Hello,

We sell heating to owners of small houses and cabins, and want a freestanding wood stove with a window, which also stores spare logs and collects its ash. We expect to make 1,500 a year and sell it at a middle price.

It has to fit a hearth space 800 mm wide and 600 mm deep, with the flue connection no higher than 950 mm. Two people must get it up a few steps, so no more than 190 kg complete. It should take 400 mm logs laid across and give about 5 kW for three hours on one load. We want a view of the fire at least 350 mm wide and 230 mm high, on glass that stays reasonably clean.

The chimney pipe is standard 6 in (152 mm), rises from the top, is held by three screws and may rest 20 kg on the stove. Outside air arrives from behind in a 5 in (127 mm) duct, centred 230 mm above the floor.

People load it with one arm full. The door must open at least 90 degrees, latch when pushed shut, and release with no more than 60 N. We want one air control that stays where it is put and can't put the fire out. The ash container should hold 10 litres and carry outside. The stove should store 40 litres of spare logs without scorching them, and the sides and back must run cooler than the top.

It will be tested to UL 1482 and to the EPA cordwood smoke limit of 2.5 g/h.

We are a plate and sheet-metal welding shop. We can't pay for large forming dies at this volume, and our welders are the bottleneck, so please don't rely on careful hand fitting.

Regards

**Design reasoning**

**1. What one load of wood asks for**

A 400 mm log needs a wider fire room, so I allow 458 mm between the side bricks and a 440 mm door opening. The room is about 296 mm deep and 287 mm high below the air tubes, or 0.039 m³. At some 160 kg/m³ that takes 6 kg of wood. With 15 MJ/kg and 70% efficiency, 6 × 15 × 0.7 / 10,800 s gives 5.8 kW over three hours.

Burning 2 kg/h needs roughly 20 m³/h of air. Through 2,800 mm² of openings that is 2 m/s, which costs about 7 Pa of draught, or 10 Pa with the window's air slot and the rear floor port, which lie in series with them. An ordinary chimney can give that.

The mechanical loads are small: 200 N from the pipe, 150 N of logs, and hands pushing on door, latch and air control.

**2. Logs below the fire, not beside it**

The firebox is 534 mm wide outside. In an 800 mm space, a store beside it gets 266 mm, or 230 mm behind a shield. That could hold 40 litres, but it fills the whole width and stands against a hot wall. The ash drawer and the air duct at 230 mm need a base under the firebox anyway, and the room beside them would stand empty. So the logs go underneath.

Two 6 mm trays form the pedestal. Each is one bent plate that serves as leg, log floor and log stop. The two bays hold 228 × 278 × 362 mm each, 46 litres together. The ash drawer and the air inlet fill the space between them. The height adds up to 340 (pedestal) + 438 (box) + 8 (top) + 50 (collar) = 836 mm.

If the whole stove, its logs and the pipe hung on the tray flanges, each would carry 1,000 N at 92 mm. Over a section 362 × 6 mm that is 42 MPa, against 235 for S235.

Full of ash at 0.6 kg per litre, the drawer weighs 4.4 + 13.4 × 0.6 = 12.4 kg, with its centre of mass about 133 mm behind the front. One small pull is no way to carry that, so a bail of 8 mm bar turns in the drawer's sides, 135 mm behind the front. Held at its middle, between sides 224 mm apart, it bends under 122 N × 224 / 4 = 6,800 N·mm. Over a section modulus of 50 mm³ that is 136 MPa, again against 235. Upright, its bar stands 91 mm above the rim; folded, it leans on the drawer's front, below the rim.

**3. A welded steel box with a brick lining**

Cast plates would need a pattern for each large piece, and cemented joints that can leak. Welded S235 seals by its seams and suits the shop. Walls and floor are 5 mm. The top is 8 mm, because it has no lining and carries the pipe. Seventeen dry-laid firebricks, 32 mm thick, protect the lower box. They weigh 23 kg and can travel separately.

**4. Air for the glass, under one control**

A flat damper swings 22° under the floor. Wide open it clears about 1,900 mm²; shut, a 12 mm hole leaves 113 mm². The air enters a box behind the sill, climbs two corner risers and leaves through a 6 mm slot under the door opening's upper edge, blowing down the glass. That slot has about 2,700 mm², so the damper does the metering.

Two springs press the damper to the floor. Each has a rate of about 4.8 N/mm and is compressed 5.6 mm, giving 27 N. The friction is meant to hold the setting.

**5. Burning the smoke**

Jets from the back wall alone would have to cross 296 mm. A 3.5 mm jet keeps only about 6.3 × 3.5 / 296 = 7% of its speed there. Four stainless tubes 67 mm apart leave each jet a short reach (33% at 67 mm). Their 95 holes total 923 mm². A separate 72 × 18 mm floor port feeds them and is never throttled.

A ceramic-fibre baffle lies on the tubes and sends the gas forward round its front edge. The 41 × 440 mm throat there has about 17,500 mm² past the baffle's stops, more than the 143 mm hole under the flue collar (16,100 mm²).

**6. A door that seals and shuts by a push**

The door plate is 8 mm thick, since a warp beyond a few millimetres would open the seal. A 10 mm rim sinks 3.5 mm into a 22 mm rope. Eccentric hinge pins, 0.8 mm off centre, set that squeeze on the hinge side, and slots in the latch's carrier set it on the other, without hand fitting.

A handle that must be turned to clamp the door needs a free hand. Instead, a hook on the door pushes a sprung roller down, and the roller rises behind its barb. The barb slopes 6° (tan = 0.105). With an 18 mm roller on an 8 mm pin, pin friction above about 0.24 holds it alone; the spring, about 13 N at the roller, helps below that.

The glass ceramic is 4 mm thick, wrapped in tape and held by two loose frames and ten clips, so it never touches steel.

**7. Keeping heat from logs, walls and hands**

Panels stand 35 mm off the side walls with a second sheet between. A shield stands 53 mm behind the back, with a knockout for a blower. Under the firebox, each log bay has a roof of two sheets 10.5 mm apart. The grip stands on mica washers.

**8. Making it at 1,500 a year**

- Plates, ducts, trays and panels: laser cut and press-braked. Bends need a sensible inside radius, and holes must stay clear of them.
- Collars, chute and rear duct: sawn from tube with square ends.
- Door rim and rope frame: flat bar, each bent at one radius, with the seam on a straight.
- Air tubes: sawn, then drilled and milled from one side.
- Pivots: turned bushes and pins, with reamed bores in lugs, blocks and hub.
- Glass clips: 15,000 a year justify one small compound die, the only press tool.
- Ash plug: sand cast, with its eye drilled.
- Grip and latch handle: routed beech.
- Springs: coiled from stainless wire. Air rod: bent bar, with a knob turned from cast iron. Drawer bail: bent from 8 mm bar. Clip bars: sawn and tapped.
- Bought: bricks, baffle, glass, rope, tapes, fasteners and a pair of stove gloves.

Hinge blocks locate by tenons; fixtures place lugs, hook and channels. This spares the welders measuring.

**9. Assembly**

1. Weld the secondary-air channels, brick retainers and baffle stops into a manifold.
2. Weld floor, chute, shell, rear duct, manifold and top. Add risers, air box and wash plate through the open front, then close it with the front plate and rim. Add collar, latch backing and rear shields; paint.
3. Fit the damper, then bolt on the welded pedestal.
4. Fit pan cover, knob, ash lip and log-bay shields.
5. Fit hinge plate and latch, then side supports, panels, handle and deflector.
6. Through the door, fit baffle, tubes, bricks and ash plug.
7. Hang the glazed door, set its pins and latch, and slide in the drawer, whose bail was caught between its sides as they were welded on.

**10. Check against the brief**

- Width 800: met, 723 mm. Depth 600: met, 527 mm with the air knob at its foremost. Height 950: met, 836 mm.
- Mass 190 kg: met, 168 kg.
- 400 mm logs: met, through a 440 mm opening. In the bays they stand about 19 mm out at each end.
- 5 kW for three hours: estimated 5.8 kW, to be tested.
- View 350 × 230: met, 413 × 260 mm. Clean glass: to be tested.
- Flue pipe: met, 153 mm bore and three screw holes; its 20 kg rests on a 5 mm ledge of the top plate inside the collar.
- Air duct: met, 126 mm collar at 230 mm. The inlet isn't airtight to the room; the control rod's slot alone leaves about 260 mm² open.
- Door 90°: met, 104°. Latching by a push: provided by the hook's ramp, effort to be tested.
- Release within 60 N: estimated 25 to 46 N, resting on an assumed rope load; to be tested, as is pressing the handle and pulling the grip with one hand.
- One control: met. Holding its setting and keeping a low fire alive: to be tested.
- Ash 10 litres: met, 13.4 litres filled level. Carrying it outside: met; the drawer comes right out and hangs from its bail, held with a glove. Up to about 11 litres the folded bail lies clear of the ash; filled level, the ash buries it.
- Log store 40 litres: met, 46. Log, side and back temperatures: to be tested.
- UL 1482 and 2.5 g/h: to be tested.
- No large dies: met. No careful hand fitting: planned for with tenons, fixtures and adjustable pins and latch, to be shown on a first batch. Middle price and welders' hours: not costed.

Some weak spots stay open, and those that can burn someone must change before release. The latch handle sits straight on its steel tab and the air knob is iron, so both get hot, as does the grip. A pair of heat-proof gloves ships with every stove, but gloves get forgotten. All three need a better heat break, which the model doesn't have yet. How hot the tab, the air rod and the door's edge get has to be measured first, and the length and material of the breaks worked out from that; whether a bare hand can then hold them has to be tested. The floor is bare round the ash plug; how hot it gets there has to be measured, and brick added if that is too much for floor or damper. Adjusting the latch, even at its first setting, means taking off the handle and right-hand panels; these need openings over the carrier's screws, which aren't in the model yet. The air tubes' twist lock is untried, and has to be proved through repeated firings. Drawn out more than about 165 mm, the ash drawer can tip and has to be carried, but its bail can stand upright only from about 240 mm, where it clears the air knob. On a level hearth the drawer's front drops only 13 mm and slides on; past the edge of a raised one, a gloved hand on the pull has to hold it up until the other, gloved too, has raised the bail. That can spill hot ash, so the rails must be changed to hold the drawer level to 240 mm.

design.py (build123d, millimetres) builds the pieces and their assembly, and ends with product, the parts list, where each made piece names the folder of its shop programs. Part 1 of 2:

FILE: design.py
"""Wood stove on a pedestal with two log trays and an ash drawer."""

from build123d import *


# Firebox. Its heights count from its underside; widths named _X count from the middle.
BOX_Z, BOX_H = 340, 438
BOX_X, BOX_FRONT, BOX_BACK, WALL, DUCT_T = 267, -195, 193, 5, 3
IN_X, IN_FRONT, IN_BACK = BOX_X - WALL, BOX_FRONT + WALL, BOX_BACK - WALL
TOP_T, TOP_X, TOP_FRONT, TOP_BACK, TOP_R = 8, 308, -214, 216, 8
FLUE_Y, FLUE_H, FLUE_D, FLUE_WALL, FLUE_SEAT = 83, 50, 159, 3, 143  # takes 152 mm (6 in) stove pipe
FLUE_HOLE, FLUE_HOLE_Z, FLUE_ANGLES = 4, 43, (-30, 90, 210)
MOUTH_X, SILL, LINTEL, WELD_GROOVE = 220, 90, 360, 4
CHUTE_Y, CHUTE_D, CHUTE_H = -36, 76, 61  # flush with the floor
PLUG_D, PLUG_T, PLUG_RIB, PLUG_EYE, PLUG_EYE_Z = 84, 7, (56, 10, 28), 18, 19
STUDS = [(x, y) for x in (216, -216) for y in (-95, 95)]

# Primary air
RISER_BACK, AIR_BACK, WASH_KNEE, WASH_LIP = -135, -141, 396, 350  # the wash plate leaves a nozzle of 6 under the lintel
RISER_WINDOW, RISER_WINDOW_Y, RISER_WINDOW_PITCH, EMBER_JETS, EMBER_JET_D = (30, 42), 21, 375, [(-15, 50), (15, 50)], 4.5
DAMPER_AT, DAMPER_T, DAMPER_L, DAMPER_R, DAMPER_SWING = Vector(75, -162), 3, 155, 24, 22
PORT, PORT_AT, BLEED, STOP_R = (90, 22), Vector(-100, -7), 12, 32
ROD_D, ROD_START, ROD_DROP, ROD_REACH, ROD_BEND, ROD_THREAD, ROD_ANGLE = 10, 17, 35, 83, 15, 15, -69
KNOB_D, KNOB_L, KNOB_R = 19, 26, 5
KNOB_NECK, KNOB_TAPER, KNOB_DRILL, KNOB_BORE = 15, 14, 8.5, 20
BUSH_FLANGE, DAMPER_BUSH, LATCH_BUSH, CATCH_PIN = 16, (7.9, 4.5, 13, 2), (9.9, 5.5, 15.5, 1.5), (7.9, 4.5, 10, 1.5)  # outside, bore, shoulder, flange thickness
DAMPER_HOLE, DAMPER_WASHER_T, DAMPER_WIRE = 8.2, 1.6, 1.2
DAMPER_SPRING_D, DAMPER_SPRING_COILS, DAMPER_SPRING_FREE, DAMPER_SPRING_L = 12, 3, 14, DAMPER_BUSH[2] - DAMPER_T - DAMPER_WASHER_T

# Secondary air and lining
CHANNEL, CHANNEL_Z, SIDE_CHANNEL_H, REAR_CHANNEL_H = 38, 331, 82, 94
REAR_PORT, REAR_PORT_Y, DUCT_NOTCH, CHANNEL_NOTCH = (72, 18), 170, (68, 22), (34, 62)
REAR_DUCT, REAR_DUCT_H = (80, 30), CHANNEL_Z - REAR_CHANNEL_H / 2 - WALL
TUBE_D, TUBE_WALL, TUBE_L, TUBE_AT, TUBE_PITCH, TUBE_SLOPE = 25, 1.5, 464, Vector(-72, 337), 67, -2
TUBE_HOLE, TUBE_LIFT = 25.5, 1.5
TUBES = [TUBE_AT + Vector(i * TUBE_PITCH, 0).rotate(Axis.Z, TUBE_SLOPE) for i in range(4)]
JETS, JET_SPAN, JET_DIP = [(30, 3.55), (30, 3.45), (20, 3.75), (15, 3.25)], 406, 15  # front to rear
LOCK_W, LOCK_X, LOCK_FLOOR, LOCK_TWIST = 2.5, CHANNEL - IN_X - DUCT_T / 2, 4, 40
LOCK_PATH = [(LOCK_X + x, y) for x, y in (  # middle line of the twist lock's slot, from its key
    (-8, -8.8), (0.35, -8.8), (0.35, 1.3),  # mouth and back wall
    (-1.5, 3), (-1.5, 8.5), (-1.5, 3),  # slit that frees the finger
    (-0.45, 1.2), (-0.45, -1.2), (0.25, -3), (-0.9, -6.4), (-8, -6.4))]  # seat, waist and lead-in
RETAINER_L, SIDE_RETAINER_L, RETAINER_LAP, RETAINER_DROP, RETAINER_FLARE = 160, 240, 26, 33, 12
RETAINER_X, RETAINER_Y, RETAINER_Z = 132, 8, 290
BRICK_L, BRICK_W, BRICK_T, BRICK_GAP = 229, 102, 32, 0.5  # 9 x 4 x 1 1/4 in
NARROW_BRICK_W, FRONT_BRICK, SHORT_BRICK_L = 76, (203, 89), 114
BAFFLE, BAFFLE_Y, BAFFLE_PLAY = (435, 248, 32), 96, 1
BAFFLE_STOP, BAFFLE_NOSE = (25, 250), (20, 14)

# Door. Its origin is the middle of the window, on the back of the plate.
DOOR_Y, DOOR_Z, DOOR_T, DOOR_H, DOOR_LEFT, DOOR_KNEE, DOOR_R = -223.5, 562, 8, 472, -315, 302, 8
EDGE_L, EDGE_ANGLE, EDGE_R = 44, 45, 10
WINDOW = (413, 306)
GRIP_W, GRIP_T, GRIP_L, GRIP_R, GRIP_CORNER, GRIP_Z = 25, 30, 155, 3, 6, -40
GRIP_LAP, GRIP_GAP = 17, 2  # air all round the door's edge keeps its heat from the wood
GRIP_BACK, GRIP_BORE, GRIP_SINK, GRIP_WASHER_T = 17, 10, 7, 1  # the screws' heads lie on mica, out of a finger's reach
GRIP_SLOT, GRIP_SLOT_DEPTH = DOOR_T + 2 * GRIP_GAP, GRIP_LAP + GRIP_GAP
GRIP_HOLE, GRIP_SCREWS = 5, [(-15, z) for z in (-38, 38)]
GLASS, GLASS_T, TAPE, TAPE_SQUEEZE, FRAME_T, FRAME_PLAY = (436, 329), 4, 2.25, 0.75, 1.5, 3
BAR_W, BAR_H, BAR_X, BAR_Z = 12, 10, 228.5, 175  # clip bars, to their middles
CLIPS_LONG, CLIPS_SHORT, CLIP, CLIP_T, CLIP_R, CLIP_OFFSET, CLIP_HOLE = (-170, 0, 170), (-110, 110), (22, 20), 2, 2, 5, 4.5
ROPE_D, ROPE_R, HOOP_T, HOOP_SEAM, RIM_H, ROPE_FRAME_H = 22, 14, 3, 0.2, 10, 12  # the rim sinks 3.5 into the rope
ROPE = (2 * BAR_X + BAR_W + ROPE_D, 2 * BAR_Z + BAR_W + ROPE_D)
RIM, ROPE_FRAME = (*ROPE, ROPE_R, RIM_H), (*(v + ROPE_D + HOOP_T for v in ROPE), ROPE_R + (ROPE_D + HOOP_T) / 2, ROPE_FRAME_H)

# Hinge
HINGE, DOOR_SWING, LUG_R, LUG_T, LUG_BORE, HINGE_WASHER_T = Vector(-300, -209.5), 104, 11, 10, 12, 2.5
BLOCK_R, BLOCK_HEEL, BLOCK_T, BLOCK_BORE, BLOCK_TOPS = 10, 21, 12, 10, (406, 712)
TENON_L, TENON_W, TENON_Y, TENON_PLAY = 8, 16, (BLOCK_HEEL - BLOCK_R) / 2, 0.3
HINGE_PLATE, HINGE_PLATE_AT, HINGE_PLATE_T = (72, 340), Vector(-186, 553), 10
HINGE_SCREWS = [(-172, HINGE_PLATE_AT.Y + z) for z in (-148, 0, 148)]
PIN_D, PIN_L, PIN_HEAD, PIN_HEAD_T, PIN_SHANK, PIN_SHANK_L, PIN_THROW, PIN_SLOT = 11.8, 13, 16, 3, 9.95, 14, 0.8, 2

# Latch. Places on backing and carrier count from the lever's pivot.
LATCH_AT, LEVER_T, LEVER_W, LEVER_TILT, LEVER_SWING = Vector(-75, 606), 5, 26, 18, 12
CATCH_R, TAIL_R, LEVER_BORE, TAB_W, TAB_DROP, TAB_L = 100, 52, 10, 16, 25, 52
BACKING, BACKING_T, BACKING_AT = (62, 82), 6, Vector(13, -62)
CARRIER, CARRIER_T, CARRIER_AT, CARRIER_SLOTS = (82, 136), 5, Vector(21, -42), [(0, -39), (26, -62), (0, -85)]
POST_D, POST_L, POST_HEAD, POST_HEAD_T, POST_SPIGOT, POST_SPIGOT_L = 6.5, 15, 9, 2, 5, 4
HUB_D, HUB_L, HUB_SPIGOT, ROLLER_D, ROLLER_L, ROLLER_BORE = 16, 15, 14, 18, 9.7, 8
SPRING_D, SPRING_WIRE, SPRING_L, SPRING_FREE, SPRING_COILS, SPRING_EYE = 9.5, 1.4, 106, 83, 58, 3.5
HOOK_X, HOOK_T, HOOK_H, HOOK_RAMP, HOOK_BARB, HOOK_SLOPE = 286, 6, 38, Vector(16, 18), (-5, 9), 6
HANDLE_W, HANDLE_T, HANDLE_L, HANDLE_CORNER, HANDLE_R = 30, 18, 38, 5, 4
HANDLE_SLOT, HANDLE_SLOT_DEPTH, HANDLE_SCREW, HANDLE_HOLE_DEPTH = 5.2, 25, 16, 13
LATCH_STOP = Vector(STOP_R, 0).rotate(Axis.Z, LEVER_TILT + LEVER_SWING / 2)
SPRING_TOP = Vector(TAIL_R, 0).rotate(Axis.Z, LEVER_TILT)
SPRING_FOOT = SPRING_TOP - Vector(0, SPRING_L + 2 * SPRING_EYE)
CARRIER_FACE = BOX_X + BACKING_T + CARRIER_T

# Side panels. Their heights count from their middle.
PANEL_T, PANEL_X, PANEL_H, PANEL_FRONT, PANEL_BACK = 1.2, 303, 431, -194, 197
SEAM_Y, SEAM_PITCH, SEAM_GAP, HANDLE_HOLE, HANDLE_HOLE_AT = -2, 116, 4, 40, Vector(-156, 541)
PANEL_Z, PANEL_W, FRONT_PANEL_W = BOX_Z + PANEL_H / 2, SEAM_PITCH - SEAM_GAP, SEAM_Y - SEAM_PITCH - SEAM_GAP / 2 - PANEL_FRONT
PANEL_DEPTH, PANEL_RETURN, PANEL_FOOT, FOOT_SCREW, RETURN_SCREW = 16, 23, 19, 11, 13
ENDS, ENDS_AND_MIDDLE, HANGERS, HANGER_NECK, HANGER_HEAD = (-193, 193), (-193, 0, 193), (-155, 155), 14, 24
SUPPORT_T, SUPPORT_WEB, SUPPORT_SCREWS = 1.5, 135, [(y, z) for y in (-172, 167) for z in ENDS]
HINGE_WINDOW, LATCH_WINDOW = (-128, -176, 171), (-12, -68, 90)  # rear end, bottom, top
HOOK_NOTCH, HOOK_NOTCH_Z, BLOCK_NOTCH, HANGER_PLAY = (4, 66), 37, (7, 16), 0.3
PILOT, CLEAR = 3.7, 5.5  # holes for 4.8 mm sheet-metal screws and M5

# Rear shield, deflector and ash lip
SHEET_T, REAR_X, REAR_Y, INNER_SHIELD_Y, INNER_SHIELD_LIP = 2, 254, 248, 222, 14
INNER_SHIELD_H, KNOCKOUT_X, KNOCKOUT_H, KNOCKOUT_TIE, SWITCH_AT, SWITCH_D = 280, 195, 120, 4, (-175, 338), 58  # for an optional blower
DEFLECTOR_Z, DEFLECTOR_FRONT, DEFLECTOR_KNEE, DEFLECTOR_CUT, DEFLECTOR_R = 814, 140, 217, 98, 5
DEFLECTOR_FOOT, DEFLECTOR_SCREWS = 738, [(x, 752) for x in (-236, 0, 236)]
LIP_T, LIP_Z, LIP_X, LIP_FRONT, LIP_END, LIP_R, MARK_D, MARK_R = 4, 316, 251, -259, -232, 10, 5, 89
LIP_TOP, LIP_SCREWS = 364, [(x, 355) for x in (-180, 0, 180)]

# Pedestal
TRAY_T, TRAY_R, TRAY_IN, TRAY_W, TRAY_Y, TRAY_LIP, TRAY_CORNER = 6, 8, 121, 240.5, 181, 110, 20
ANCHOR, ANCHOR_CAP_D = Vector(58, 153), 19
TRAY_H, TRAY_FLANGE, ANCHOR_D, WRENCH_HOLE, SPACER, STUD_HOLE = 318, 134, 13, 36, (48, 76), 11
SHELF_Z, PAN_Z, PAN_FRONT, PAN_LIP, PAN_OPENING, PAN_TAB = 52, 286, -190, 14, (190, 149), (18, 22)
GASKET_W, GASKET_T, GASKET_GAP, PEDESTAL_WASHER_T = 10, 5, 3.2, 3
COVER_H, COVER_SCREWS, COVER_GASKET_Z, ROD_SLOT, ROD_SLOT_X = 52, [(x, 14) for x in (-50, 50)], 331, (27, 14), 80.5
INLET_Z, INLET_D, INLET_L = 230, 126, 42  # takes 5 in outside-air duct
PARTITION = [(14, PAN_Z), (14, 250), (140, 160), (TRAY_Y - SHEET_T, 160)]
SHIELD_T, SHIELD_Z, SHIELD_W, SHIELD_BOW, SHIELD_R = 3, 284, 156, 15, 8
UPPER_SHIELD_T, UPPER_SHIELD_X, UPPER_SHIELD_W, SHIELD_GAP = 1.5, 13, 108, 12
SHIELD_TABS, SHIELD_TAB, SHIELD_SCREW_Z = (-134, 134), (40, 22), 271
DRAWER_FRONT, DRAWER_Z = (266, 270), 148
DRAWER_T, DRAWER_X, DRAWER_H, DRAWER_L, DRAWER_BACK_H, DRAWER_NECK = 1.5, 112, 228, 312, 98, 42
DRAWER_MOUTH = PARTITION[0][0] + TRAY_Y - 6  # the drawer's back slopes, to pass under the partition
DRAWER_BACK = [(DRAWER_L, DRAWER_BACK_H), (DRAWER_MOUTH, DRAWER_H - DRAWER_NECK), (DRAWER_MOUTH, DRAWER_H)]
RUNNER_X, RAIL, RAIL_RAMP, RAIL_Y, RAIL_GAP = 119.5, (240, 20), (70, 12), -110, 2.5
PULL, PULL_T, PULL_OUT, PULL_R, PULL_AT = 53, 3, 29, 12, Vector(68, 80)
BAIL_D, BAIL_L, BAIL_X, BAIL_END, BAIL_R, BAIL_AT, BAIL_HOLE = 8, 137, 101, 117, 12, Vector(135, 182), 8.4
BAIL_REST, BAIL_SWING = 17.1, 118.3  # folded, the bail leans on the drawer's front; swung right over, on its back

UP = (Align.CENTER, Align.CENTER, Align.MIN)
DOWN = (Align.CENTER, Align.CENTER, Align.MAX)
DOOR_EDGE = Pos(DOOR_KNEE, -DOOR_T) * Rot(0, 0, EDGE_ANGLE) * Pos(EDGE_L, DOOR_T / 2, GRIP_Z)


def folded(t, r, *points):
    """The section of a sheet, t thick, that lies left of the points and is bent at inside radius r."""
    turns = [(Vector(b) - Vector(a)).cross(Vector(c) - Vector(b)).Z for a, b, c in zip(points, points[1:], points[2:])]
    with BuildSketch() as section:
        with BuildLine():
            FilletPolyline(*points, radius=[r + t * (turn > 0) for turn in turns])
            offset(amount=t, side=Side.LEFT)
        make_face()
    return section.sketch


def bowed(half, end, middle, r):
    """An outline from x = 0 to an edge that bows from x = end at y = +-half to x = middle."""
    with BuildSketch() as outline:
        with BuildLine():
            Polyline((end, half), (0, half), (0, -half), (end, -half))
            ThreePointArc((end, -half), (middle, 0), (end, half))
        make_face()
        fillet(outline.vertices().group_by(Axis.X)[-1], r)
    return outline.sketch


# ---- Firebox ----

def make_shell():
    with BuildPart() as shell:
        with BuildSketch():
            add(folded(WALL, WALL, (BOX_X, IN_FRONT), (BOX_X, BOX_BACK), (-BOX_X, BOX_BACK), (-BOX_X, IN_FRONT)))
        extrude(amount=BOX_H)
        with Locations(Plane.YZ), Locations([(y, z + PANEL_H / 2) for y, z in SUPPORT_SCREWS]):
            Hole(4 / 2)  # M4
        with Locations(Plane.YZ.offset(-IN_X)), Locations([(y, z - BOX_Z) for y, z in HINGE_SCREWS]):
            Hole(5 / 2, WALL)  # M5
    return shell.part


def make_floor():
    with BuildPart() as floor:
        with BuildSketch() as outline:
            with Locations((0, (IN_FRONT + IN_BACK) / 2)):
                Rectangle(2 * IN_X, IN_BACK - IN_FRONT)
            fillet(outline.vertices().group_by(Axis.Y)[-1], WALL)
            with Locations((0, CHUTE_Y)):
                Circle(CHUTE_D / 2 + 0.2, mode=Mode.SUBTRACT)
            with Locations(DAMPER_AT + PORT_AT):
                RectangleRounded(*PORT, 3, mode=Mode.SUBTRACT)
            with Locations((0, REAR_PORT_Y)):
                RectangleRounded(*REAR_PORT, 3, mode=Mode.SUBTRACT)
            with Locations(DAMPER_AT, DAMPER_AT - Vector(STOP_R, 0)):
                Circle(4 / 2, mode=Mode.SUBTRACT)  # M4
        extrude(amount=WALL)
    return floor.part


def make_front_plate():
    """It leaves open corners to shell and floor; the welds lie in them, below the faces that hinge plate and damper bear on."""
    with BuildPart() as front:
        with BuildSketch(Plane.XZ):
            with Locations((0, WELD_GROOVE)):
                Rectangle(2 * (BOX_X - WELD_GROOVE), BOX_H - WELD_GROOVE, align=(Align.CENTER, Align.MIN))
            with Locations((0, (SILL + LINTEL) / 2)):
                RectangleRounded(2 * MOUTH_X, LINTEL - SILL, 3, mode=Mode.SUBTRACT)
            with Locations([(x, z - BOX_Z) for x, z in LIP_SCREWS]):
                Circle(5 / 2, mode=Mode.SUBTRACT)  # M5
        extrude(amount=WALL)
    return front.part


def make_top_plate():
    with BuildPart() as top:
        with BuildSketch():
            with Locations((0, (TOP_FRONT + TOP_BACK) / 2)):
                RectangleRounded(2 * TOP_X, TOP_BACK - TOP_FRONT, TOP_R)
            with Locations((0, FLUE_Y)):
                Circle(FLUE_SEAT / 2, mode=Mode.SUBTRACT)
        extrude(amount=TOP_T)
    return top.part


def make_tube(d, wall, length):
    with BuildPart() as tube:
        Cylinder(d / 2, length, align=UP)
        Hole(d / 2 - wall)
    return tube.part


def make_flue_collar():
    with BuildPart() as collar:
        add(make_tube(FLUE_D, FLUE_WALL, FLUE_H))
        with Locations([Pos(0, 0, FLUE_HOLE_Z) * Rot(0, 0, angle) * Rot(0, 90, 0) for angle in FLUE_ANGLES]):
            Cylinder(FLUE_HOLE / 2, FLUE_D, align=UP, mode=Mode.SUBTRACT)
    return collar.part


def make_ash_chute():
    return make_tube(CHUTE_D, DUCT_T, CHUTE_H)


def make_hoop(width, height, r, depth):
    """Flat bar on edge, bent to a frame; its ends meet in its lower side, and are welded shut as it is welded on."""
    with BuildPart() as hoop:
        with BuildSketch():
            RectangleRounded(width + HOOP_T, height + HOOP_T, r + HOOP_T / 2)
            RectangleRounded(width - HOOP_T, height - HOOP_T, r - HOOP_T / 2, mode=Mode.SUBTRACT)
            with Locations((0, -height / 2)):
                Rectangle(HOOP_SEAM, 2 * HOOP_T, mode=Mode.SUBTRACT)
        extrude(amount=depth)
    return hoop.part


def make_door_rim():
    return make_hoop(*RIM)


def make_air_box():
    with BuildPart() as box:
        with BuildSketch(Plane.YZ):
            add(folded(DUCT_T, DUCT_T, (0, 0), (0, SILL - WALL), (IN_FRONT - AIR_BACK, SILL - WALL)))
        extrude(amount=MOUTH_X, both=True)
        with Locations(Plane.XZ), Locations(EMBER_JETS):
            Hole(EMBER_JET_D / 2)
    return box.part


def make_riser():
    width, depth, height = IN_X - MOUTH_X, RISER_BACK - IN_FRONT, BOX_H - WALL
    with BuildPart() as riser:
        with BuildSketch():
            add(folded(DUCT_T, DUCT_T, (width, depth), (0, depth), (0, 0)))
        extrude(amount=height / 2, both=True)
        with BuildSketch(Plane.YZ), Locations((RISER_WINDOW_Y, 0)), GridLocations(0, RISER_WINDOW_PITCH, 1, 2):
            RectangleRounded(*RISER_WINDOW, 3)  # from the air box, and to the wash plate
        extrude(amount=DUCT_T, mode=Mode.SUBTRACT)
    return riser.part


def make_wash_plate():
    drop = WASH_KNEE - WASH_LIP
    with BuildPart() as plate:
        with BuildSketch(Plane.YZ):
            add(folded(DUCT_T, DUCT_T, (IN_FRONT + DUCT_T - AIR_BACK, -drop), (0, 0), (0, BOX_H - WASH_KNEE)))
        extrude(amount=MOUTH_X, both=True)
    return plate.part


def make_rear_duct():
    with BuildPart() as duct:
        with BuildSketch():
            RectangleRounded(*REAR_DUCT, 2 * DUCT_T)
            offset(amount=-DUCT_T, mode=Mode.SUBTRACT)
        extrude(amount=REAR_DUCT_H)
    return duct.part


def channel_section(height):
    return folded(DUCT_T, DUCT_T, (CHANNEL, height / 2), (0, height / 2), (0, -height / 2), (CHANNEL, -height / 2))


def make_rear_channel():
    with BuildPart() as channel:
        with BuildSketch(Plane.YZ):
            add(channel_section(REAR_CHANNEL_H))
        extrude(amount=IN_X, both=True)
        fillet(channel.edges().filter_by(Axis.Z).group_by(Axis.Y)[-1], WALL)
        with Locations((IN_X, 0, 0), (-IN_X, 0, 0)):
            Box(2 * CHANNEL_NOTCH[0], 2 * DUCT_T, CHANNEL_NOTCH[1], mode=Mode.SUBTRACT)  # into the side channels
        with Locations((0, CHANNEL, -REAR_CHANNEL_H / 2)):
            Box(DUCT_NOTCH[0], 2 * DUCT_NOTCH[1], 2 * DUCT_T, mode=Mode.SUBTRACT)  # from the rear duct
    return channel.part

def make_side_channel(side):
    with BuildPart() as channel:
        with BuildSketch(Plane.XZ.offset(-RISER_BACK)):
            add(channel_section(SIDE_CHANNEL_H))
        extrude(amount=RISER_BACK - IN_BACK + CHANNEL)
        with BuildSketch(Plane.YZ), Locations([at - Vector(0, CHANNEL_Z) for at in TUBES]):
            if side > 0:
                SlotArc(Edge.make_line((0, 0), (0, TUBE_LIFT)), TUBE_HOLE)  # lets the tube slant on its way in and out
            else:
                Circle(TUBE_HOLE / 2)
                with PolarLocations(TUBE_D / 2, 1, 180 + JET_DIP):
                    Rectangle(4, DUCT_T, mode=Mode.SUBTRACT)  # key for the tube's twist lock
        extrude(amount=DUCT_T, mode=Mode.SUBTRACT)
        if side < 0:
            mirror(about=Plane.YZ, mode=Mode.REPLACE)
    return channel.part


def make_air_tube(jets, jet_d):
    """Twisted with pliers, the finger beside its slot springs over the channel's key, and the slot's waist keeps it there."""
    with BuildPart() as tube:
        with BuildSketch(Plane.YZ):
            Circle(TUBE_D / 2)
            Circle(TUBE_D / 2 - TUBE_WALL, mode=Mode.SUBTRACT)
        extrude(amount=TUBE_L / 2, both=True)
        with BuildSketch(Plane.XY.offset(LOCK_FLOOR)):
            with GridLocations(JET_SPAN / (jets - 1), 0, jets, 1):
                Circle(jet_d / 2)
            for ends in zip(LOCK_PATH, LOCK_PATH[1:]):
                SlotArc(Edge.make_line(*ends), LOCK_W)
        extrude(amount=TUBE_D, mode=Mode.SUBTRACT)
    return tube.part


def make_plate(size, t, r):
    with BuildPart() as plate:
        with BuildSketch():
            RectangleRounded(*size, r)
        extrude(amount=t)
    return plate.part

def make_brick_retainer(length):
    with BuildPart() as retainer:
        with BuildSketch(Plane.YZ):
            add(folded(DUCT_T, DUCT_T, Vector(0, -RETAINER_DROP).rotate(Axis.Z, -RETAINER_FLARE), (0, 0), (0, RETAINER_LAP)))
        extrude(amount=length / 2, both=True)
        fillet(retainer.edges().filter_by(lambda edge: abs(edge.length - DUCT_T) < 0.01), 6)
    return retainer.part


def make_baffle_stop():
    """Lies on a side channel: it closes the gap beside the baffle, and its nose keeps the baffle from sliding forward."""
    (width, length), (reach, nose) = BAFFLE_STOP, BAFFLE_NOSE
    with BuildPart() as stop:
        with BuildSketch():
            Polygon((0, 0), (0, -length), (-reach, -length), (-reach, -length - nose), (width, -length - nose), (width, 0), align=None)
        extrude(amount=DUCT_T / 2, both=True)
    return stop.part


def plug_casting():
    spigot = CHUTE_D / 2 - DUCT_T - 2.5
    with BuildPart() as plug:
        with BuildSketch(Plane.XZ) as section:
            Polygon((0, 0), (spigot - 8, 0), (spigot - 7, -8), (spigot - 1, -8), (spigot, 0), (PLUG_D / 2, 0), (PLUG_D / 2 - 0.5, PLUG_T), (0, PLUG_T), align=None)
            for corner in ((spigot - 8, 0), (spigot, 0), (PLUG_D / 2, PLUG_T)):
                fillet(section.vertices().sort_by_distance(corner)[0], 2.5)
        revolve()
        with BuildSketch(Plane.XY.offset(PLUG_T)):
            SlotOverall(*PLUG_RIB[:2])
        extrude(amount=PLUG_RIB[2], taper=3)
        fillet(plug.faces().filter_by(Plane.XY).sort_by(Axis.Z)[-2].inner_wires()[0].edges(), 3)
        fillet(plug.edges().group_by(Axis.Z)[-1], 2)
    return plug.part


def make_ash_plug():
    with BuildPart() as plug:
        add(plug_casting())
        with Locations(Plane.XZ), Locations((0, PLUG_EYE_Z)):
            Hole(PLUG_EYE / 2)  # eye for the poker
    return plug.part


# ---- Air control ----

def make_damper():
    with BuildPart() as damper:
        with BuildSketch() as outline:
            Rectangle(DAMPER_L, 2 * DAMPER_R, align=(Align.MAX, Align.CENTER))
            fillet(outline.vertices().group_by(Axis.X)[0], 5)
            Circle(DAMPER_R)
            Circle(DAMPER_HOLE / 2, mode=Mode.SUBTRACT)
            SlotArc(Edge.make_circle(STOP_R, start_angle=180, end_angle=180 + DAMPER_SWING), DAMPER_HOLE, mode=Mode.SUBTRACT)
            with Locations(PORT_AT):
                Circle(BLEED / 2, mode=Mode.SUBTRACT)  # least air
        extrude(amount=-DAMPER_T)
    return damper.part


def make_air_rod():
    """Stainless, so that it leads little heat to the knob."""
    with BuildPart() as rod:
        with BuildLine(Plane.XZ):
            FilletPolyline((0, 0), (0, -ROD_DROP), (ROD_REACH, -ROD_DROP), radius=ROD_BEND)
        with BuildSketch():
            Circle(ROD_D / 2)
        sweep()
    return rod.part


def make_air_knob():
    with BuildPart() as knob:
        with BuildSketch(Plane.XZ) as section:
            Polygon((0, 0), (KNOB_NECK / 2, 0), (KNOB_D / 2, KNOB_TAPER), (KNOB_D / 2, KNOB_L), (0, KNOB_L), align=None)
            fillet(section.vertices().sort_by_distance((KNOB_D / 2, KNOB_L))[0], KNOB_R)
        revolve()
        Cylinder(KNOB_DRILL / 2, KNOB_BORE, align=UP, mode=Mode.SUBTRACT)
        Cylinder(ROD_D / 2, ROD_THREAD + 2, align=UP, mode=Mode.SUBTRACT)  # M10
    return knob.part


def make_bush(d, bore, shoulder, flange_t):
    """Its screw clamps it solid, so what turns on it can't work the screw loose."""
    with BuildPart() as bush:
        Cylinder(d / 2, shoulder, align=UP)
        with Locations((0, 0, shoulder)):
            Cylinder(BUSH_FLANGE / 2, flange_t, align=UP)
        Hole(bore / 2)
    return bush.part


def make_damper_spring():
    """Presses the damper to the floor, where friction keeps its setting."""
    return make_tube(DAMPER_SPRING_D, DAMPER_WIRE, DAMPER_SPRING_L)


def make_ash_lip():
    marks = [DAMPER_AT + Vector(MARK_R, 0).rotate(Axis.Z, ROD_ANGLE - k * DAMPER_SWING / 2) for k in range(3)]
    with BuildPart() as lip:
        with BuildSketch(Plane.YZ):
            add(folded(LIP_T, LIP_T, (LIP_FRONT - BOX_FRONT, 0), (0, 0), (0, LIP_TOP - LIP_Z)))
        extrude(amount=LIP_X, both=True)
        with BuildSketch():
            add(bowed(LIP_X, BOX_FRONT - LIP_END, BOX_FRONT - LIP_FRONT, LIP_R), rotation=-90)
            with Locations([mark - Vector(0, BOX_FRONT) for mark in marks]):
                Circle(MARK_D / 2, mode=Mode.SUBTRACT)  # low, medium and high air
        extrude(amount=LIP_TOP - LIP_Z, mode=Mode.INTERSECT)
        with Locations(Plane.XZ), Locations([(x, z - LIP_Z) for x, z in LIP_SCREWS]):
            Hole(CLEAR / 2)
    return lip.part


# ---- Door ----

def make_door_plate():
    knee = Vector(DOOR_KNEE, -DOOR_T)
    with BuildPart() as door:
        with BuildSketch():
            add(folded(DOOR_T, EDGE_R, (DOOR_LEFT, -DOOR_T), knee, knee + Vector(EDGE_L, 0).rotate(Axis.Z, EDGE_ANGLE)))
        extrude(amount=DOOR_H / 2, both=True)
        fillet(door.edges().filter_by(lambda edge: abs(edge.length - DOOR_T) < 0.01), DOOR_R)
        Box(WINDOW[0], 2 * DOOR_T, WINDOW[1], mode=Mode.SUBTRACT)
        with Locations(DOOR_EDGE):
            Box(2 * (GRIP_W - GRIP_LAP), DOOR_T, GRIP_L + 2 * GRIP_GAP, mode=Mode.SUBTRACT)
            with Locations(Plane.XZ), Locations(GRIP_SCREWS):
                Hole(4 / 2, DOOR_T)  # M4
    return door.part


def make_rope_frame():
    return make_hoop(*ROPE_FRAME)


def make_clip_bar(length, clips):
    with BuildPart() as bar:
        Box(length, BAR_W, BAR_H, align=UP)
        with Locations([(x, 0) for x in clips]):
            Hole(4 / 2)  # M4
    return bar.part


def make_long_clip_bar():
    return make_clip_bar(2 * BAR_X + BAR_W, CLIPS_LONG)


def make_short_clip_bar():
    return make_clip_bar(2 * BAR_Z - BAR_W, CLIPS_SHORT)


def make_glass_frame():
    """Two angle strips in an L. It lies in one corner of the clip bars, and both its ends stop short, so it fits any welded door."""
    x, y, leg, depth = BAR_X - BAR_W / 2 - 0.1, BAR_Z - BAR_W / 2 - 0.1, 13, 7
    with BuildPart() as frame:
        with BuildSketch(Plane.YZ.offset(leg + FRAME_PLAY - x)):
            add(folded(FRAME_T, FRAME_T, (y, -depth), (y, 0), (y - leg, 0)))
        extrude(amount=2 * x - leg - FRAME_PLAY - 3 * FRAME_T)
        with BuildSketch(Plane.XZ.offset(3 * FRAME_T - y)):
            add(folded(FRAME_T, FRAME_T, (x, -depth), (x, 0), (x - leg, 0)))
        extrude(amount=2 * y - 3 * FRAME_T - FRAME_PLAY)
    return frame.part


def make_glass_clip():
    with BuildPart() as clip:
        with BuildSketch():
            with Locations((-CLIP_OFFSET, 0)):
                RectangleRounded(*CLIP, CLIP_R)
            Circle(CLIP_HOLE / 2, mode=Mode.SUBTRACT)
        extrude(amount=CLIP_T)
    return clip.part


def make_door_grip():
    with BuildPart() as grip:
        with BuildSketch(Plane.YZ), Locations((GRIP_BACK - GRIP_T / 2, 0)):
            RectangleRounded(GRIP_T, GRIP_L, GRIP_CORNER)
        extrude(amount=-GRIP_W)
        fillet(grip.edges().filter_by(Plane.YZ), GRIP_R)
        with Locations((-GRIP_W, 0, 0)):
            Box(2 * GRIP_SLOT_DEPTH, GRIP_SLOT, GRIP_L, mode=Mode.SUBTRACT)
        with Locations([facing(REAR, x, GRIP_BACK, z) for x, z in GRIP_SCREWS]):
            CounterBoreHole(GRIP_HOLE / 2, GRIP_BORE / 2, GRIP_SINK, GRIP_BACK)
    return grip.part


def make_door_hook():
    """Drawn about the lever's pivot. The barb's face is a cam: the rising roller draws the door in, at a slope that locks itself."""
    root, face, normal = DOOR_Y - LATCH_AT.X, CATCH_R - ROLLER_D / 2 - 0.05, LEVER_TILT + HOOK_SLOPE
    centre = Vector(CATCH_R, 0).rotate(Axis.Z, normal) - Vector(CATCH_R, 0).rotate(Axis.Z, LEVER_TILT)
    throat, tip = (centre - Vector(face, 0).rotate(Axis.Z, normal + angle) for angle in HOOK_BARB)
    with BuildPart() as hook:
        with BuildSketch(Plane.YZ) as outline:
            with BuildLine():
                Polyline(tip, tip + HOOK_RAMP, tip + Vector(HOOK_RAMP.X, HOOK_H), (root, tip.Y + HOOK_H), (root, throat.Y), throat)
                RadiusArc(throat, tip, -face)
            make_face()
            fillet(outline.vertices().group_by(Axis.X)[-1], 5)
            fillet(outline.vertices().sort_by_distance(tip)[0], 1)
            fillet(outline.vertices().sort_by_distance(throat)[0], 2)
        extrude(amount=HOOK_T)
    return hook.part


# ---- Hinge ----

def make_hinge_lug():
    reach = HINGE.Y - DOOR_Y
    with BuildPart() as lug:
        with BuildSketch():
            with BuildLine():
                Polyline((-LUG_R, 0), (-LUG_R, -reach), (LUG_R, -reach), (LUG_R, 0))
                CenterArc((0, 0), LUG_R, 0, 180)
            make_face()
            Circle(LUG_BORE / 2, mode=Mode.SUBTRACT)
        extrude(amount=LUG_T)
    return lug.part


def make_hinge_block():
    """Its tenon places it in the hinge plate; its heel stops the open door by the door's left edge."""
    reach = -HINGE.X - BOX_X - HINGE_PLATE_T
    with BuildPart() as block:
        with BuildSketch() as outline:
            with Locations((-BLOCK_R, -BLOCK_R)):
                Rectangle(BLOCK_R + reach, BLOCK_R + BLOCK_HEEL, align=Align.MIN)
            with Locations((reach, TENON_Y)):
                Rectangle(2 * TENON_L, TENON_W)
            fillet(outline.vertices().sort_by_distance((-BLOCK_R, -BLOCK_R))[0], 6)
            with Locations((PIN_THROW, 0)):
                Circle(BLOCK_BORE / 2, mode=Mode.SUBTRACT)
        extrude(amount=-BLOCK_T)
        with Locations(Pos(0, 0, -BLOCK_T / 2) * Rot(0, -90, 0)):
            Cylinder(5 / 2, BLOCK_R, align=UP, mode=Mode.SUBTRACT)  # M5
    return block.part


def make_hinge_plate():
    with BuildPart() as plate:
        add(make_plate(HINGE_PLATE, HINGE_PLATE_T, 2))
        with Locations([Vector(at) - HINGE_PLATE_AT for at in HINGE_SCREWS]):
            Hole(CLEAR / 2)
        with Locations([Vector(HINGE.Y + TENON_Y, z - BLOCK_T / 2) - HINGE_PLATE_AT for z in BLOCK_TOPS]):
            Box(TENON_W + TENON_PLAY, BLOCK_T + TENON_PLAY, HINGE_PLATE_T, align=UP, mode=Mode.SUBTRACT)
    return plate.part


def make_hinge_pin():
    """The shank is off centre: turned by its slot, the pin sets the door's squeeze on the rope."""
    with BuildPart() as pin:
        Cylinder(PIN_D / 2, PIN_L, align=UP)
        with Locations((0, 0, PIN_L)):
            Cylinder(PIN_HEAD / 2, PIN_HEAD_T, align=UP)
        with Locations((PIN_THROW, 0, 0)):
            Cylinder(PIN_SHANK / 2, PIN_SHANK_L, align=DOWN)
        with Locations((0, 0, -PIN_SHANK_L)):
            Box(PIN_HEAD, PIN_SLOT, PIN_SLOT, align=UP, mode=Mode.SUBTRACT)
    return pin.part


# ---- Latch ----

def make_latch_backing():
    with BuildPart() as backing:
        with Locations(BACKING_AT):
            add(make_plate(BACKING, BACKING_T, 5))
        with Locations(CARRIER_SLOTS):
            Hole(5 / 2)  # M5
    return backing.part


def make_latch_carrier():
    with BuildPart() as carrier:
        with BuildSketch():
            with Locations(CARRIER_AT):
                RectangleRounded(*CARRIER, 8)
            with Locations(CARRIER_SLOTS):
                SlotCenterToCenter(6, CLEAR, mode=Mode.SUBTRACT)
            with Locations((0, 0), LATCH_STOP):
                Circle(5 / 2, mode=Mode.SUBTRACT)  # M5
            with Locations(SPRING_FOOT):
                Circle(POST_SPIGOT / 2 + 0.1, mode=Mode.SUBTRACT)
        extrude(amount=CARRIER_T)
    return carrier.part


def make_latch_lever():
    low, half = -TAB_DROP - LEVER_T / 2, LEVER_SWING / 2 - 0.4  # the stop slot's play makes up the rest of the swing
    with BuildPart() as lever:
        with BuildSketch(Plane.XZ.offset(CATCH_R)):
            add(folded(LEVER_T, LEVER_T, (0, 0), (0, low), (TAB_L, low)))
        extrude(amount=TAB_W / 2, both=True)
        with BuildSketch(Plane.YZ):
            SlotArc(Edge.make_line((-CATCH_R, 0), (TAIL_R, 0)), LEVER_W)
        extrude(amount=LEVER_T)
        with BuildSketch(Plane.YZ):
            Circle(HUB_SPIGOT / 2 + 0.1)
            SlotArc(Edge.make_circle(STOP_R, start_angle=-half, end_angle=half), LEVER_BORE + 0.4)
            with Locations((-CATCH_R, 0)):
                Circle(4 / 2)  # M4
            with Locations((TAIL_R, 0)):
                Circle(POST_SPIGOT / 2 + 0.1)
        extrude(amount=LEVER_T, mode=Mode.SUBTRACT)
        with Locations((TAB_L - HANDLE_SLOT_DEPTH + HANDLE_SCREW, -CATCH_R, 0)):
            Hole(4 / 2)  # M4
    return lever.part


def make_latch_hub():
    """Long enough that the handle, which stands far out, can't cock the lever on its bush."""
    with BuildPart() as hub:
        Cylinder(HUB_SPIGOT / 2, LEVER_T, align=DOWN)
        Cylinder(HUB_D / 2, HUB_L - LEVER_T, align=UP)
        Hole(LEVER_BORE / 2)
    return hub.part


def make_catch_pin():
    """The roller's axle; its screw clamps it to the lever."""
    return make_bush(*CATCH_PIN)


def make_catch_roller():
    return make_washer(ROLLER_BORE, ROLLER_D, ROLLER_L)


def make_latch_post():
    """Takes a hook of the latch spring."""
    with BuildPart() as post:
        Cylinder(POST_SPIGOT / 2, POST_SPIGOT_L, align=DOWN)
        Cylinder(POST_D / 2, POST_L, align=UP)
        with Locations((0, 0, POST_L)):
            Cylinder(POST_HEAD / 2, POST_HEAD_T, align=UP)
    return post.part


def make_latch_spring():
    return make_tube(SPRING_D, SPRING_WIRE, SPRING_L)


def make_latch_handle():
    with BuildPart() as handle:
        with BuildSketch():
            RectangleRounded(HANDLE_W, HANDLE_T, HANDLE_CORNER)
        extrude(amount=HANDLE_L)
        fillet(handle.edges().group_by(Axis.Z)[-1], HANDLE_R)
        with BuildSketch():
            SlotCenterToCenter(TAB_W, HANDLE_SLOT)
        extrude(amount=HANDLE_SLOT_DEPTH, mode=Mode.SUBTRACT)
        with Locations(Plane.XZ.offset(HANDLE_T / 2)), Locations((0, HANDLE_SCREW)):
            CounterSinkHole(4.5 / 2, 9 / 2, HANDLE_HOLE_DEPTH, 90)
    return handle.part


# ---- Panels and shields ----

def make_side_support(side):
    """A hat section whose web stands off the wall as a heat shield and carries the panels."""
    web, reach = PANEL_X - PANEL_DEPTH - SUPPORT_T - BOX_X, PANEL_X - BOX_X - 4
    front, back, a, b = PANEL_FRONT + PANEL_T, PANEL_BACK - PANEL_T, SEAM_Y - SUPPORT_WEB, SEAM_Y + SUPPORT_WEB
    end, bottom, top = LATCH_WINDOW if side > 0 else HINGE_WINDOW
    with BuildPart() as support:
        with BuildSketch():
            add(folded(SUPPORT_T, SUPPORT_T, (reach, back), (0, back), (0, b + web), (web, b), (web, a), (0, a - web), (0, front), (reach, front)))
        extrude(amount=PANEL_H / 2, both=True)
        with BuildSketch(Plane.YZ):
            with Locations((end, (bottom + top) / 2)):
                RectangleRounded(-2 * front, top - bottom, 5, align=(Align.MAX, Align.CENTER))
            with Locations(SUPPORT_SCREWS):
                Circle(CLEAR / 2)  # M4, with play for the six bends
            with Locations([(SEAM_Y + way * (SEAM_GAP / 2 + PANEL_W + FOOT_SCREW), z) for way in (-1, 1) for z in ENDS]):
                Circle(PILOT / 2)
            with Locations([(SEAM_Y, z - HANGER_NECK / 2) for z in HANGERS]):
                Rectangle(SEAM_GAP + 2 * (PANEL_T + HANGER_PLAY), HANGER_HEAD + 1, align=(Align.CENTER, Align.MIN))
        extrude(amount=reach, mode=Mode.SUBTRACT)
        for y, heights in ((front, ENDS), (back, ENDS_AND_MIDDLE)):
            with Locations(Plane.XZ.offset(-y)), Locations([(PANEL_X - BOX_X - RETURN_SCREW, z) for z in heights]):
                Hole(PILOT / 2, SUPPORT_T)
        if side < 0:
            mirror(about=Plane.YZ, mode=Mode.REPLACE)
    return support.part

def make_middle_panel():
    foot = PANEL_T - PANEL_DEPTH
    with BuildPart() as panel:
        with BuildSketch():
            add(folded(PANEL_T, PANEL_T, (-PANEL_DEPTH, 0), (0, 0), (0, PANEL_W), (foot, PANEL_W), (foot, PANEL_W + PANEL_FOOT)))
        extrude(amount=PANEL_H / 2, both=True)
        with BuildSketch(Plane.XZ):  # T-shaped hangers, so that the panel fits either way up
            with Locations([(-PANEL_DEPTH, z) for z in HANGERS]):
                Rectangle(SUPPORT_T + HANGER_PLAY, HANGER_NECK, align=(Align.MAX, Align.CENTER))
            with Locations([(-PANEL_DEPTH - SUPPORT_T - HANGER_PLAY, z) for z in HANGERS]):
                RectangleRounded(6, HANGER_HEAD, 2, align=(Align.MAX, Align.CENTER))
        extrude(amount=-PANEL_T)
        with Locations(Plane.YZ), Locations([(PANEL_W + FOOT_SCREW, z) for z in ENDS]):
            Hole(CLEAR / 2)
    return panel.part


def make_corner_panel(width, screws, notch=None, notches=()):
    with BuildPart() as panel:
        with BuildSketch():
            add(folded(PANEL_T, PANEL_T, (-PANEL_RETURN, 0), (0, 0), (0, width), (PANEL_T - PANEL_DEPTH, width)))
        extrude(amount=PANEL_H / 2, both=True)
        with Locations(Plane.XZ), Locations([(-RETURN_SCREW, z) for z in screws]):
            Hole(CLEAR / 2, PANEL_T)
        for z in notches:
            with Locations((0, 0, z)):
                Box(2 * PANEL_RETURN, 2 * notch[0], notch[1], mode=Mode.SUBTRACT)
    return panel.part


def make_rear_panel():
    return make_corner_panel(PANEL_BACK - SEAM_Y - SEAM_PITCH - SEAM_GAP / 2, ENDS_AND_MIDDLE)


def make_left_front_panel():
    """Drawn upside down; the hinge blocks pass through its notches."""
    return make_corner_panel(FRONT_PANEL_W, ENDS, BLOCK_NOTCH, [PANEL_Z - z + BLOCK_T / 2 for z in BLOCK_TOPS])


def make_right_front_panel():
    with BuildPart() as panel:
        add(make_corner_panel(FRONT_PANEL_W, ENDS, HOOK_NOTCH, [HOOK_NOTCH_Z]))
        with Locations(Plane.YZ), Locations(HANDLE_HOLE_AT - Vector(PANEL_FRONT, PANEL_Z)):
            Hole(HANDLE_HOLE / 2)
    return panel.part


def make_rear_shield():
    depth = REAR_Y - BOX_BACK
    with BuildPart() as shield:
        with BuildSketch():
            add(folded(SHEET_T, SHEET_T, (REAR_X, 0), (REAR_X, depth), (-REAR_X, depth), (-REAR_X, 0)))
        extrude(amount=BOX_H)
        with BuildSketch(Plane.XZ):
            with Locations([(x, z - BOX_Z) for x, z in DEFLECTOR_SCREWS]):
                Circle(PILOT / 2)
            with Locations(SWITCH_AT):
                Circle(SWITCH_D / 2)
            with Locations((0, KNOCKOUT_H)):
                SlotOverall(2 * (KNOCKOUT_X - KNOCKOUT_TIE), SHEET_T)
            with Locations((-KNOCKOUT_X, KNOCKOUT_H / 2), (KNOCKOUT_X, KNOCKOUT_H / 2)):
                SlotOverall(KNOCKOUT_H - 2 * KNOCKOUT_TIE, SHEET_T, rotation=90)
        extrude(amount=-depth, mode=Mode.SUBTRACT)
    return shield.part

def make_inner_shield():
    with BuildPart() as shield:
        with BuildSketch(Plane.YZ):
            add(folded(SHEET_T, SHEET_T, (0, -INNER_SHIELD_H), (0, -INNER_SHIELD_LIP), (INNER_SHIELD_LIP, 0)))
        extrude(amount=REAR_X - SHEET_T, both=True)
    return shield.part


def make_deflector():
    back = REAR_Y + SHEET_T
    with BuildPart() as deflector:
        with BuildSketch(Plane.YZ):
            add(folded(SHEET_T, SHEET_T, (back, DEFLECTOR_FOOT - DEFLECTOR_Z), (back, DEFLECTOR_KNEE - back), (DEFLECTOR_KNEE, 0), (DEFLECTOR_FRONT, 0)))
        extrude(amount=REAR_X, both=True)
        fillet(deflector.edges().filter_by(Axis.Z).group_by(Axis.Y)[0], DEFLECTOR_R)
        with Locations((0, FLUE_Y)):
            Hole(DEFLECTOR_CUT)
        with Locations(Plane.XZ.offset(-back)), Locations([(x, z - DEFLECTOR_Z) for x, z in DEFLECTOR_SCREWS]):
            Hole(CLEAR / 2, SHEET_T)
    return deflector.part


# ---- Pedestal ----

def make_tray(side):
    with BuildPart() as tray:
        with BuildSketch(Plane.XZ):
            add(folded(TRAY_T, TRAY_R, (TRAY_FLANGE, TRAY_H), (0, TRAY_H), (0, 0), (TRAY_W, 0), (TRAY_W, TRAY_LIP)))
        extrude(amount=TRAY_Y, both=True)
        fillet(tray.edges().filter_by(lambda edge: abs(edge.length - TRAY_T) < 0.01), TRAY_CORNER)
        with Locations([(x - TRAY_IN, y, TRAY_H) for x, y in STUDS[:2]]):
            Hole(WRENCH_HOLE / 2, TRAY_T)
        with Locations(ANCHOR):
            Hole(ANCHOR_D / 2, TRAY_T)
        with Locations(Plane.YZ), Locations([(y, SHIELD_SCREW_Z) for y in SHIELD_TABS]):
            Hole(5 / 2)  # M5
        if side < 0:
            mirror(about=Plane.YZ, mode=Mode.REPLACE)
    return tray.part


def make_spacer():
    x, height = SPACER[0] / 2, BOX_Z - TRAY_H
    with BuildPart() as spacer:
        with BuildSketch(Plane.XZ):
            add(folded(DUCT_T, DUCT_T, (x, -height), (x, 0), (-x, 0), (-x, -height)))
        extrude(amount=SPACER[1] / 2, both=True)
        Hole(STUD_HOLE / 2)
    return spacer.part


def make_housing():
    """The drawer's shelf and the pedestal's back, with a lip for its gasket."""
    lip = BOX_Z - GASKET_GAP - SHEET_T - SHELF_Z
    with BuildPart() as housing:
        with BuildSketch(Plane.YZ):
            add(folded(SHEET_T, SHEET_T, (-TRAY_Y, -SHEET_T), (TRAY_Y, -SHEET_T), (TRAY_Y, lip), (TRAY_Y + PAN_LIP, lip)))
        extrude(amount=TRAY_IN, both=True)
        with Locations(Plane.XZ), Locations((0, INLET_Z - SHELF_Z)):
            Hole(INLET_D / 2 - 3)
    return housing.part


def make_partition():
    with BuildPart() as partition:
        with BuildSketch(Plane.YZ):
            add(folded(SHEET_T, SHEET_T, *[(y, z - PAN_Z) for y, z in PARTITION]))
        extrude(amount=TRAY_IN, both=True)
    return partition.part


def make_air_pan():
    """Its front is open, so that the damper can be reached; two tabs there take the cover."""
    height, relief, back = BOX_Z - GASKET_GAP - PAN_Z, 3 * SHEET_T, TRAY_Y - SHEET_T
    with BuildPart() as pan:
        with BuildSketch(Plane.XZ.offset(-back)):
            add(folded(SHEET_T, SHEET_T, (PAN_LIP - TRAY_IN, height), (-TRAY_IN, height), (-TRAY_IN, 0), (TRAY_IN, 0), (TRAY_IN, height), (TRAY_IN - PAN_LIP, height)))
        extrude(amount=back - PAN_FRONT)
        with Locations([(x, PAN_FRONT) for x, _ in COVER_SCREWS]):
            Box(PAN_TAB[0] + 2 * SHEET_T, 2 * relief, 2 * SHEET_T, mode=Mode.SUBTRACT)
        with BuildSketch(*[Plane.YZ.offset(x) for x, _ in COVER_SCREWS]):
            add(folded(SHEET_T, SHEET_T, (PAN_FRONT, PAN_TAB[1]), (PAN_FRONT, 0), (PAN_FRONT + relief, 0)))
        extrude(amount=PAN_TAB[0] / 2, both=True)
        with Locations(Plane.XZ), Locations(COVER_SCREWS):
            Hole(PILOT / 2)
        with Locations((0, CHUTE_Y)):
            Hole(CHUTE_D / 2 + 2)
        with Locations((0, back)):
            Box(PAN_OPENING[0], 2 * PAN_OPENING[1], 2 * SHEET_T, mode=Mode.SUBTRACT)  # air from the collar
    return pan.part


def make_pan_cover():
    with BuildPart() as cover:
        with BuildSketch(Plane.XZ):
            RectangleRounded(2 * TRAY_IN, COVER_H, 2, align=(Align.CENTER, Align.MIN))
            with Locations(COVER_SCREWS):
                Circle(CLEAR / 2, mode=Mode.SUBTRACT)
            with Locations((ROD_SLOT_X, BOX_Z - DAMPER_T - ROD_DROP - PAN_Z)):
                SlotOverall(*ROD_SLOT, mode=Mode.SUBTRACT)
        extrude(amount=SHEET_T)
    return cover.part


def make_air_collar():
    return make_tube(INLET_D, SHEET_T, INLET_L)


def make_lower_shield():
    inset = 3 * SHIELD_T  # the edge stands back, clear of the tabs' bend
    with BuildPart() as shield:
        with BuildSketch(), Locations((inset, 0)):
            add(bowed(TRAY_Y, SHIELD_W - SHIELD_BOW - inset, SHIELD_W - inset, SHIELD_R))
        extrude(amount=SHIELD_T)
        with BuildSketch(*[Plane.XZ.offset(y) for y in SHIELD_TABS]):
            add(folded(SHIELD_T, SHIELD_T, (inset, SHIELD_T), (0, SHIELD_T), (0, -SHIELD_TAB[1])))
        extrude(amount=SHIELD_TAB[0] / 2, both=True)
        with Locations(Plane.YZ), Locations([(y, SHIELD_SCREW_Z - SHIELD_Z) for y in SHIELD_TABS]):
            Hole(CLEAR / 2)
    return shield.part


def make_upper_shield():
    with BuildPart() as shield:
        with BuildSketch(Plane.XZ):
            add(folded(UPPER_SHIELD_T, UPPER_SHIELD_T, (UPPER_SHIELD_W, SHIELD_GAP), (0, SHIELD_GAP), (0, 0)))
        extrude(amount=TRAY_Y, both=True)
        with BuildSketch():
            add(bowed(TRAY_Y, UPPER_SHIELD_W - SHIELD_BOW, UPPER_SHIELD_W, SHIELD_R))
        extrude(amount=SHIELD_GAP, mode=Mode.INTERSECT)
    return shield.part


def make_drawer_bottom():
    with BuildPart() as bottom:
        with BuildSketch(Plane.YZ):
            add(folded(DRAWER_T, DRAWER_T, (0, 0), (DRAWER_L, 0), *DRAWER_BACK))
        extrude(amount=DRAWER_X, both=True)
        Box(2 * RUNNER_X, DRAWER_L - 3 * DRAWER_T, DRAWER_T, align=(Align.CENTER, Align.MIN, Align.MIN))  # its edges run under the rails
    return bottom.part


def make_drawer_rail():
    """Keeps the half-drawn drawer level; its ramp leads the tail back down once the front has been set on the floor."""
    (length, height), (run, rise) = RAIL, RAIL_RAMP
    with BuildPart() as rail:
        with BuildSketch(Plane.YZ):
            Polygon((0, rise), (run, 0), (length, 0), (length, height), (0, height), align=None)
        extrude(amount=TRAY_T / 2, both=True)
    return rail.part


def make_drawer_side():
    with BuildPart() as side:
        with BuildSketch(Plane.YZ) as outline:
            Polygon((0, DRAWER_T), (DRAWER_L, DRAWER_T), *DRAWER_BACK, (0, DRAWER_H), align=None)
            fillet(outline.vertices().filter_by(lambda corner: corner.X > 0), DRAWER_T)
            with Locations(BAIL_AT):
                Circle(BAIL_HOLE / 2, mode=Mode.SUBTRACT)
        extrude(amount=DRAWER_T / 2, both=True)
    return side.part


def make_drawer_front():
    return make_plate(DRAWER_FRONT, SHEET_T, 2)


def make_drawer_bail():
    """Swings up to carry the drawer; its ends are caught in the drawer's sides as these are welded on."""
    with BuildPart() as bail:
        with BuildLine():
            FilletPolyline((BAIL_END, 0), (BAIL_X, 0), (BAIL_X, BAIL_L), (-BAIL_X, BAIL_L), (-BAIL_X, 0), (-BAIL_END, 0), radius=BAIL_R)
        with BuildSketch(Plane.YZ.offset(BAIL_END)):
            Circle(BAIL_D / 2)
        sweep()
    return bail.part


def make_drawer_pull():
    with BuildPart() as pull:
        with BuildSketch(Plane.XZ):
            add(folded(PULL_T, PULL_T, (PULL, 0), (0, 0), (0, -PULL)))
        extrude(amount=PULL_OUT)
        fillet(pull.edges().filter_by(lambda edge: abs(edge.length - PULL_T) < 0.01).group_by(Axis.Y)[0], PULL_R)
    return pull.part


# ---- Bought parts ----

def make_slab(length, width, t):
    with BuildPart() as slab:
        Box(length, width, t, align=UP)
    return slab.part


def make_glass_tape():
    """Wraps the pane's edge; drawn at its free thickness, which door and frames squeeze."""
    with BuildPart() as tape:
        Box(*(size + 2 * (TAPE + TAPE_SQUEEZE) for size in (*GLASS, GLASS_T)))
        Box(*GLASS, GLASS_T, mode=Mode.SUBTRACT)
        Box(WINDOW[0] + 3, WINDOW[1] + 3, 4 * GLASS_T, mode=Mode.SUBTRACT)
    return tape.part


def make_door_rope():
    with BuildPart() as rope:
        with BuildSketch():
            RectangleRounded(ROPE[0] + ROPE_D, ROPE[1] + ROPE_D, ROPE_R + ROPE_D / 2)
            offset(amount=-ROPE_D, mode=Mode.SUBTRACT)
        extrude(amount=ROPE_D)
        fillet(rope.edges().filter_by(Plane.XY), ROPE_D / 2 - 2)
    return rope.part


def make_anchor_cap():
    """Covers the hole for a floor anchor; its four prongs are drawn as they stand before they spring in."""
    t, r = 0.5, ANCHOR_D / 2 + 0.2
    with BuildPart() as cap:
        Cylinder(ANCHOR_CAP_D / 2, 3 * t, align=UP)
        fillet(cap.edges().group_by(Axis.Z)[-1], 2 * t)
        Cylinder(ANCHOR_CAP_D / 2 - 2 * t, 2 * t, align=UP, mode=Mode.SUBTRACT)
        with BuildSketch(Plane.XY.offset(2 * t)):
            Circle(r)
            Circle(r - t, mode=Mode.SUBTRACT)
            Rectangle(2 * r, 3, mode=Mode.SUBTRACT)
            Rectangle(3, 2 * r, mode=Mode.SUBTRACT)
        extrude(amount=-TRAY_T)
    return cap.part


def make_hex_screw(d, length, flats, head):
    with BuildPart() as screw:
        with BuildSketch():
            RegularPolygon(flats / 2, 6, major_radius=False)
        extrude(amount=head)
        Cylinder(d / 2, length, align=DOWN)
    return screw.part

def make_flange_screw(d, length, flats, head, flange, edge):
    """Its flange bridges a slot."""
    with BuildPart() as screw:
        add(make_hex_screw(d, length, flats, head))
        Cylinder(flange / 2, edge, align=UP)
        with Locations((0, 0, edge)):
            Cone(flange / 2, flats / 2, 0.8 * edge, align=UP)
    return screw.part
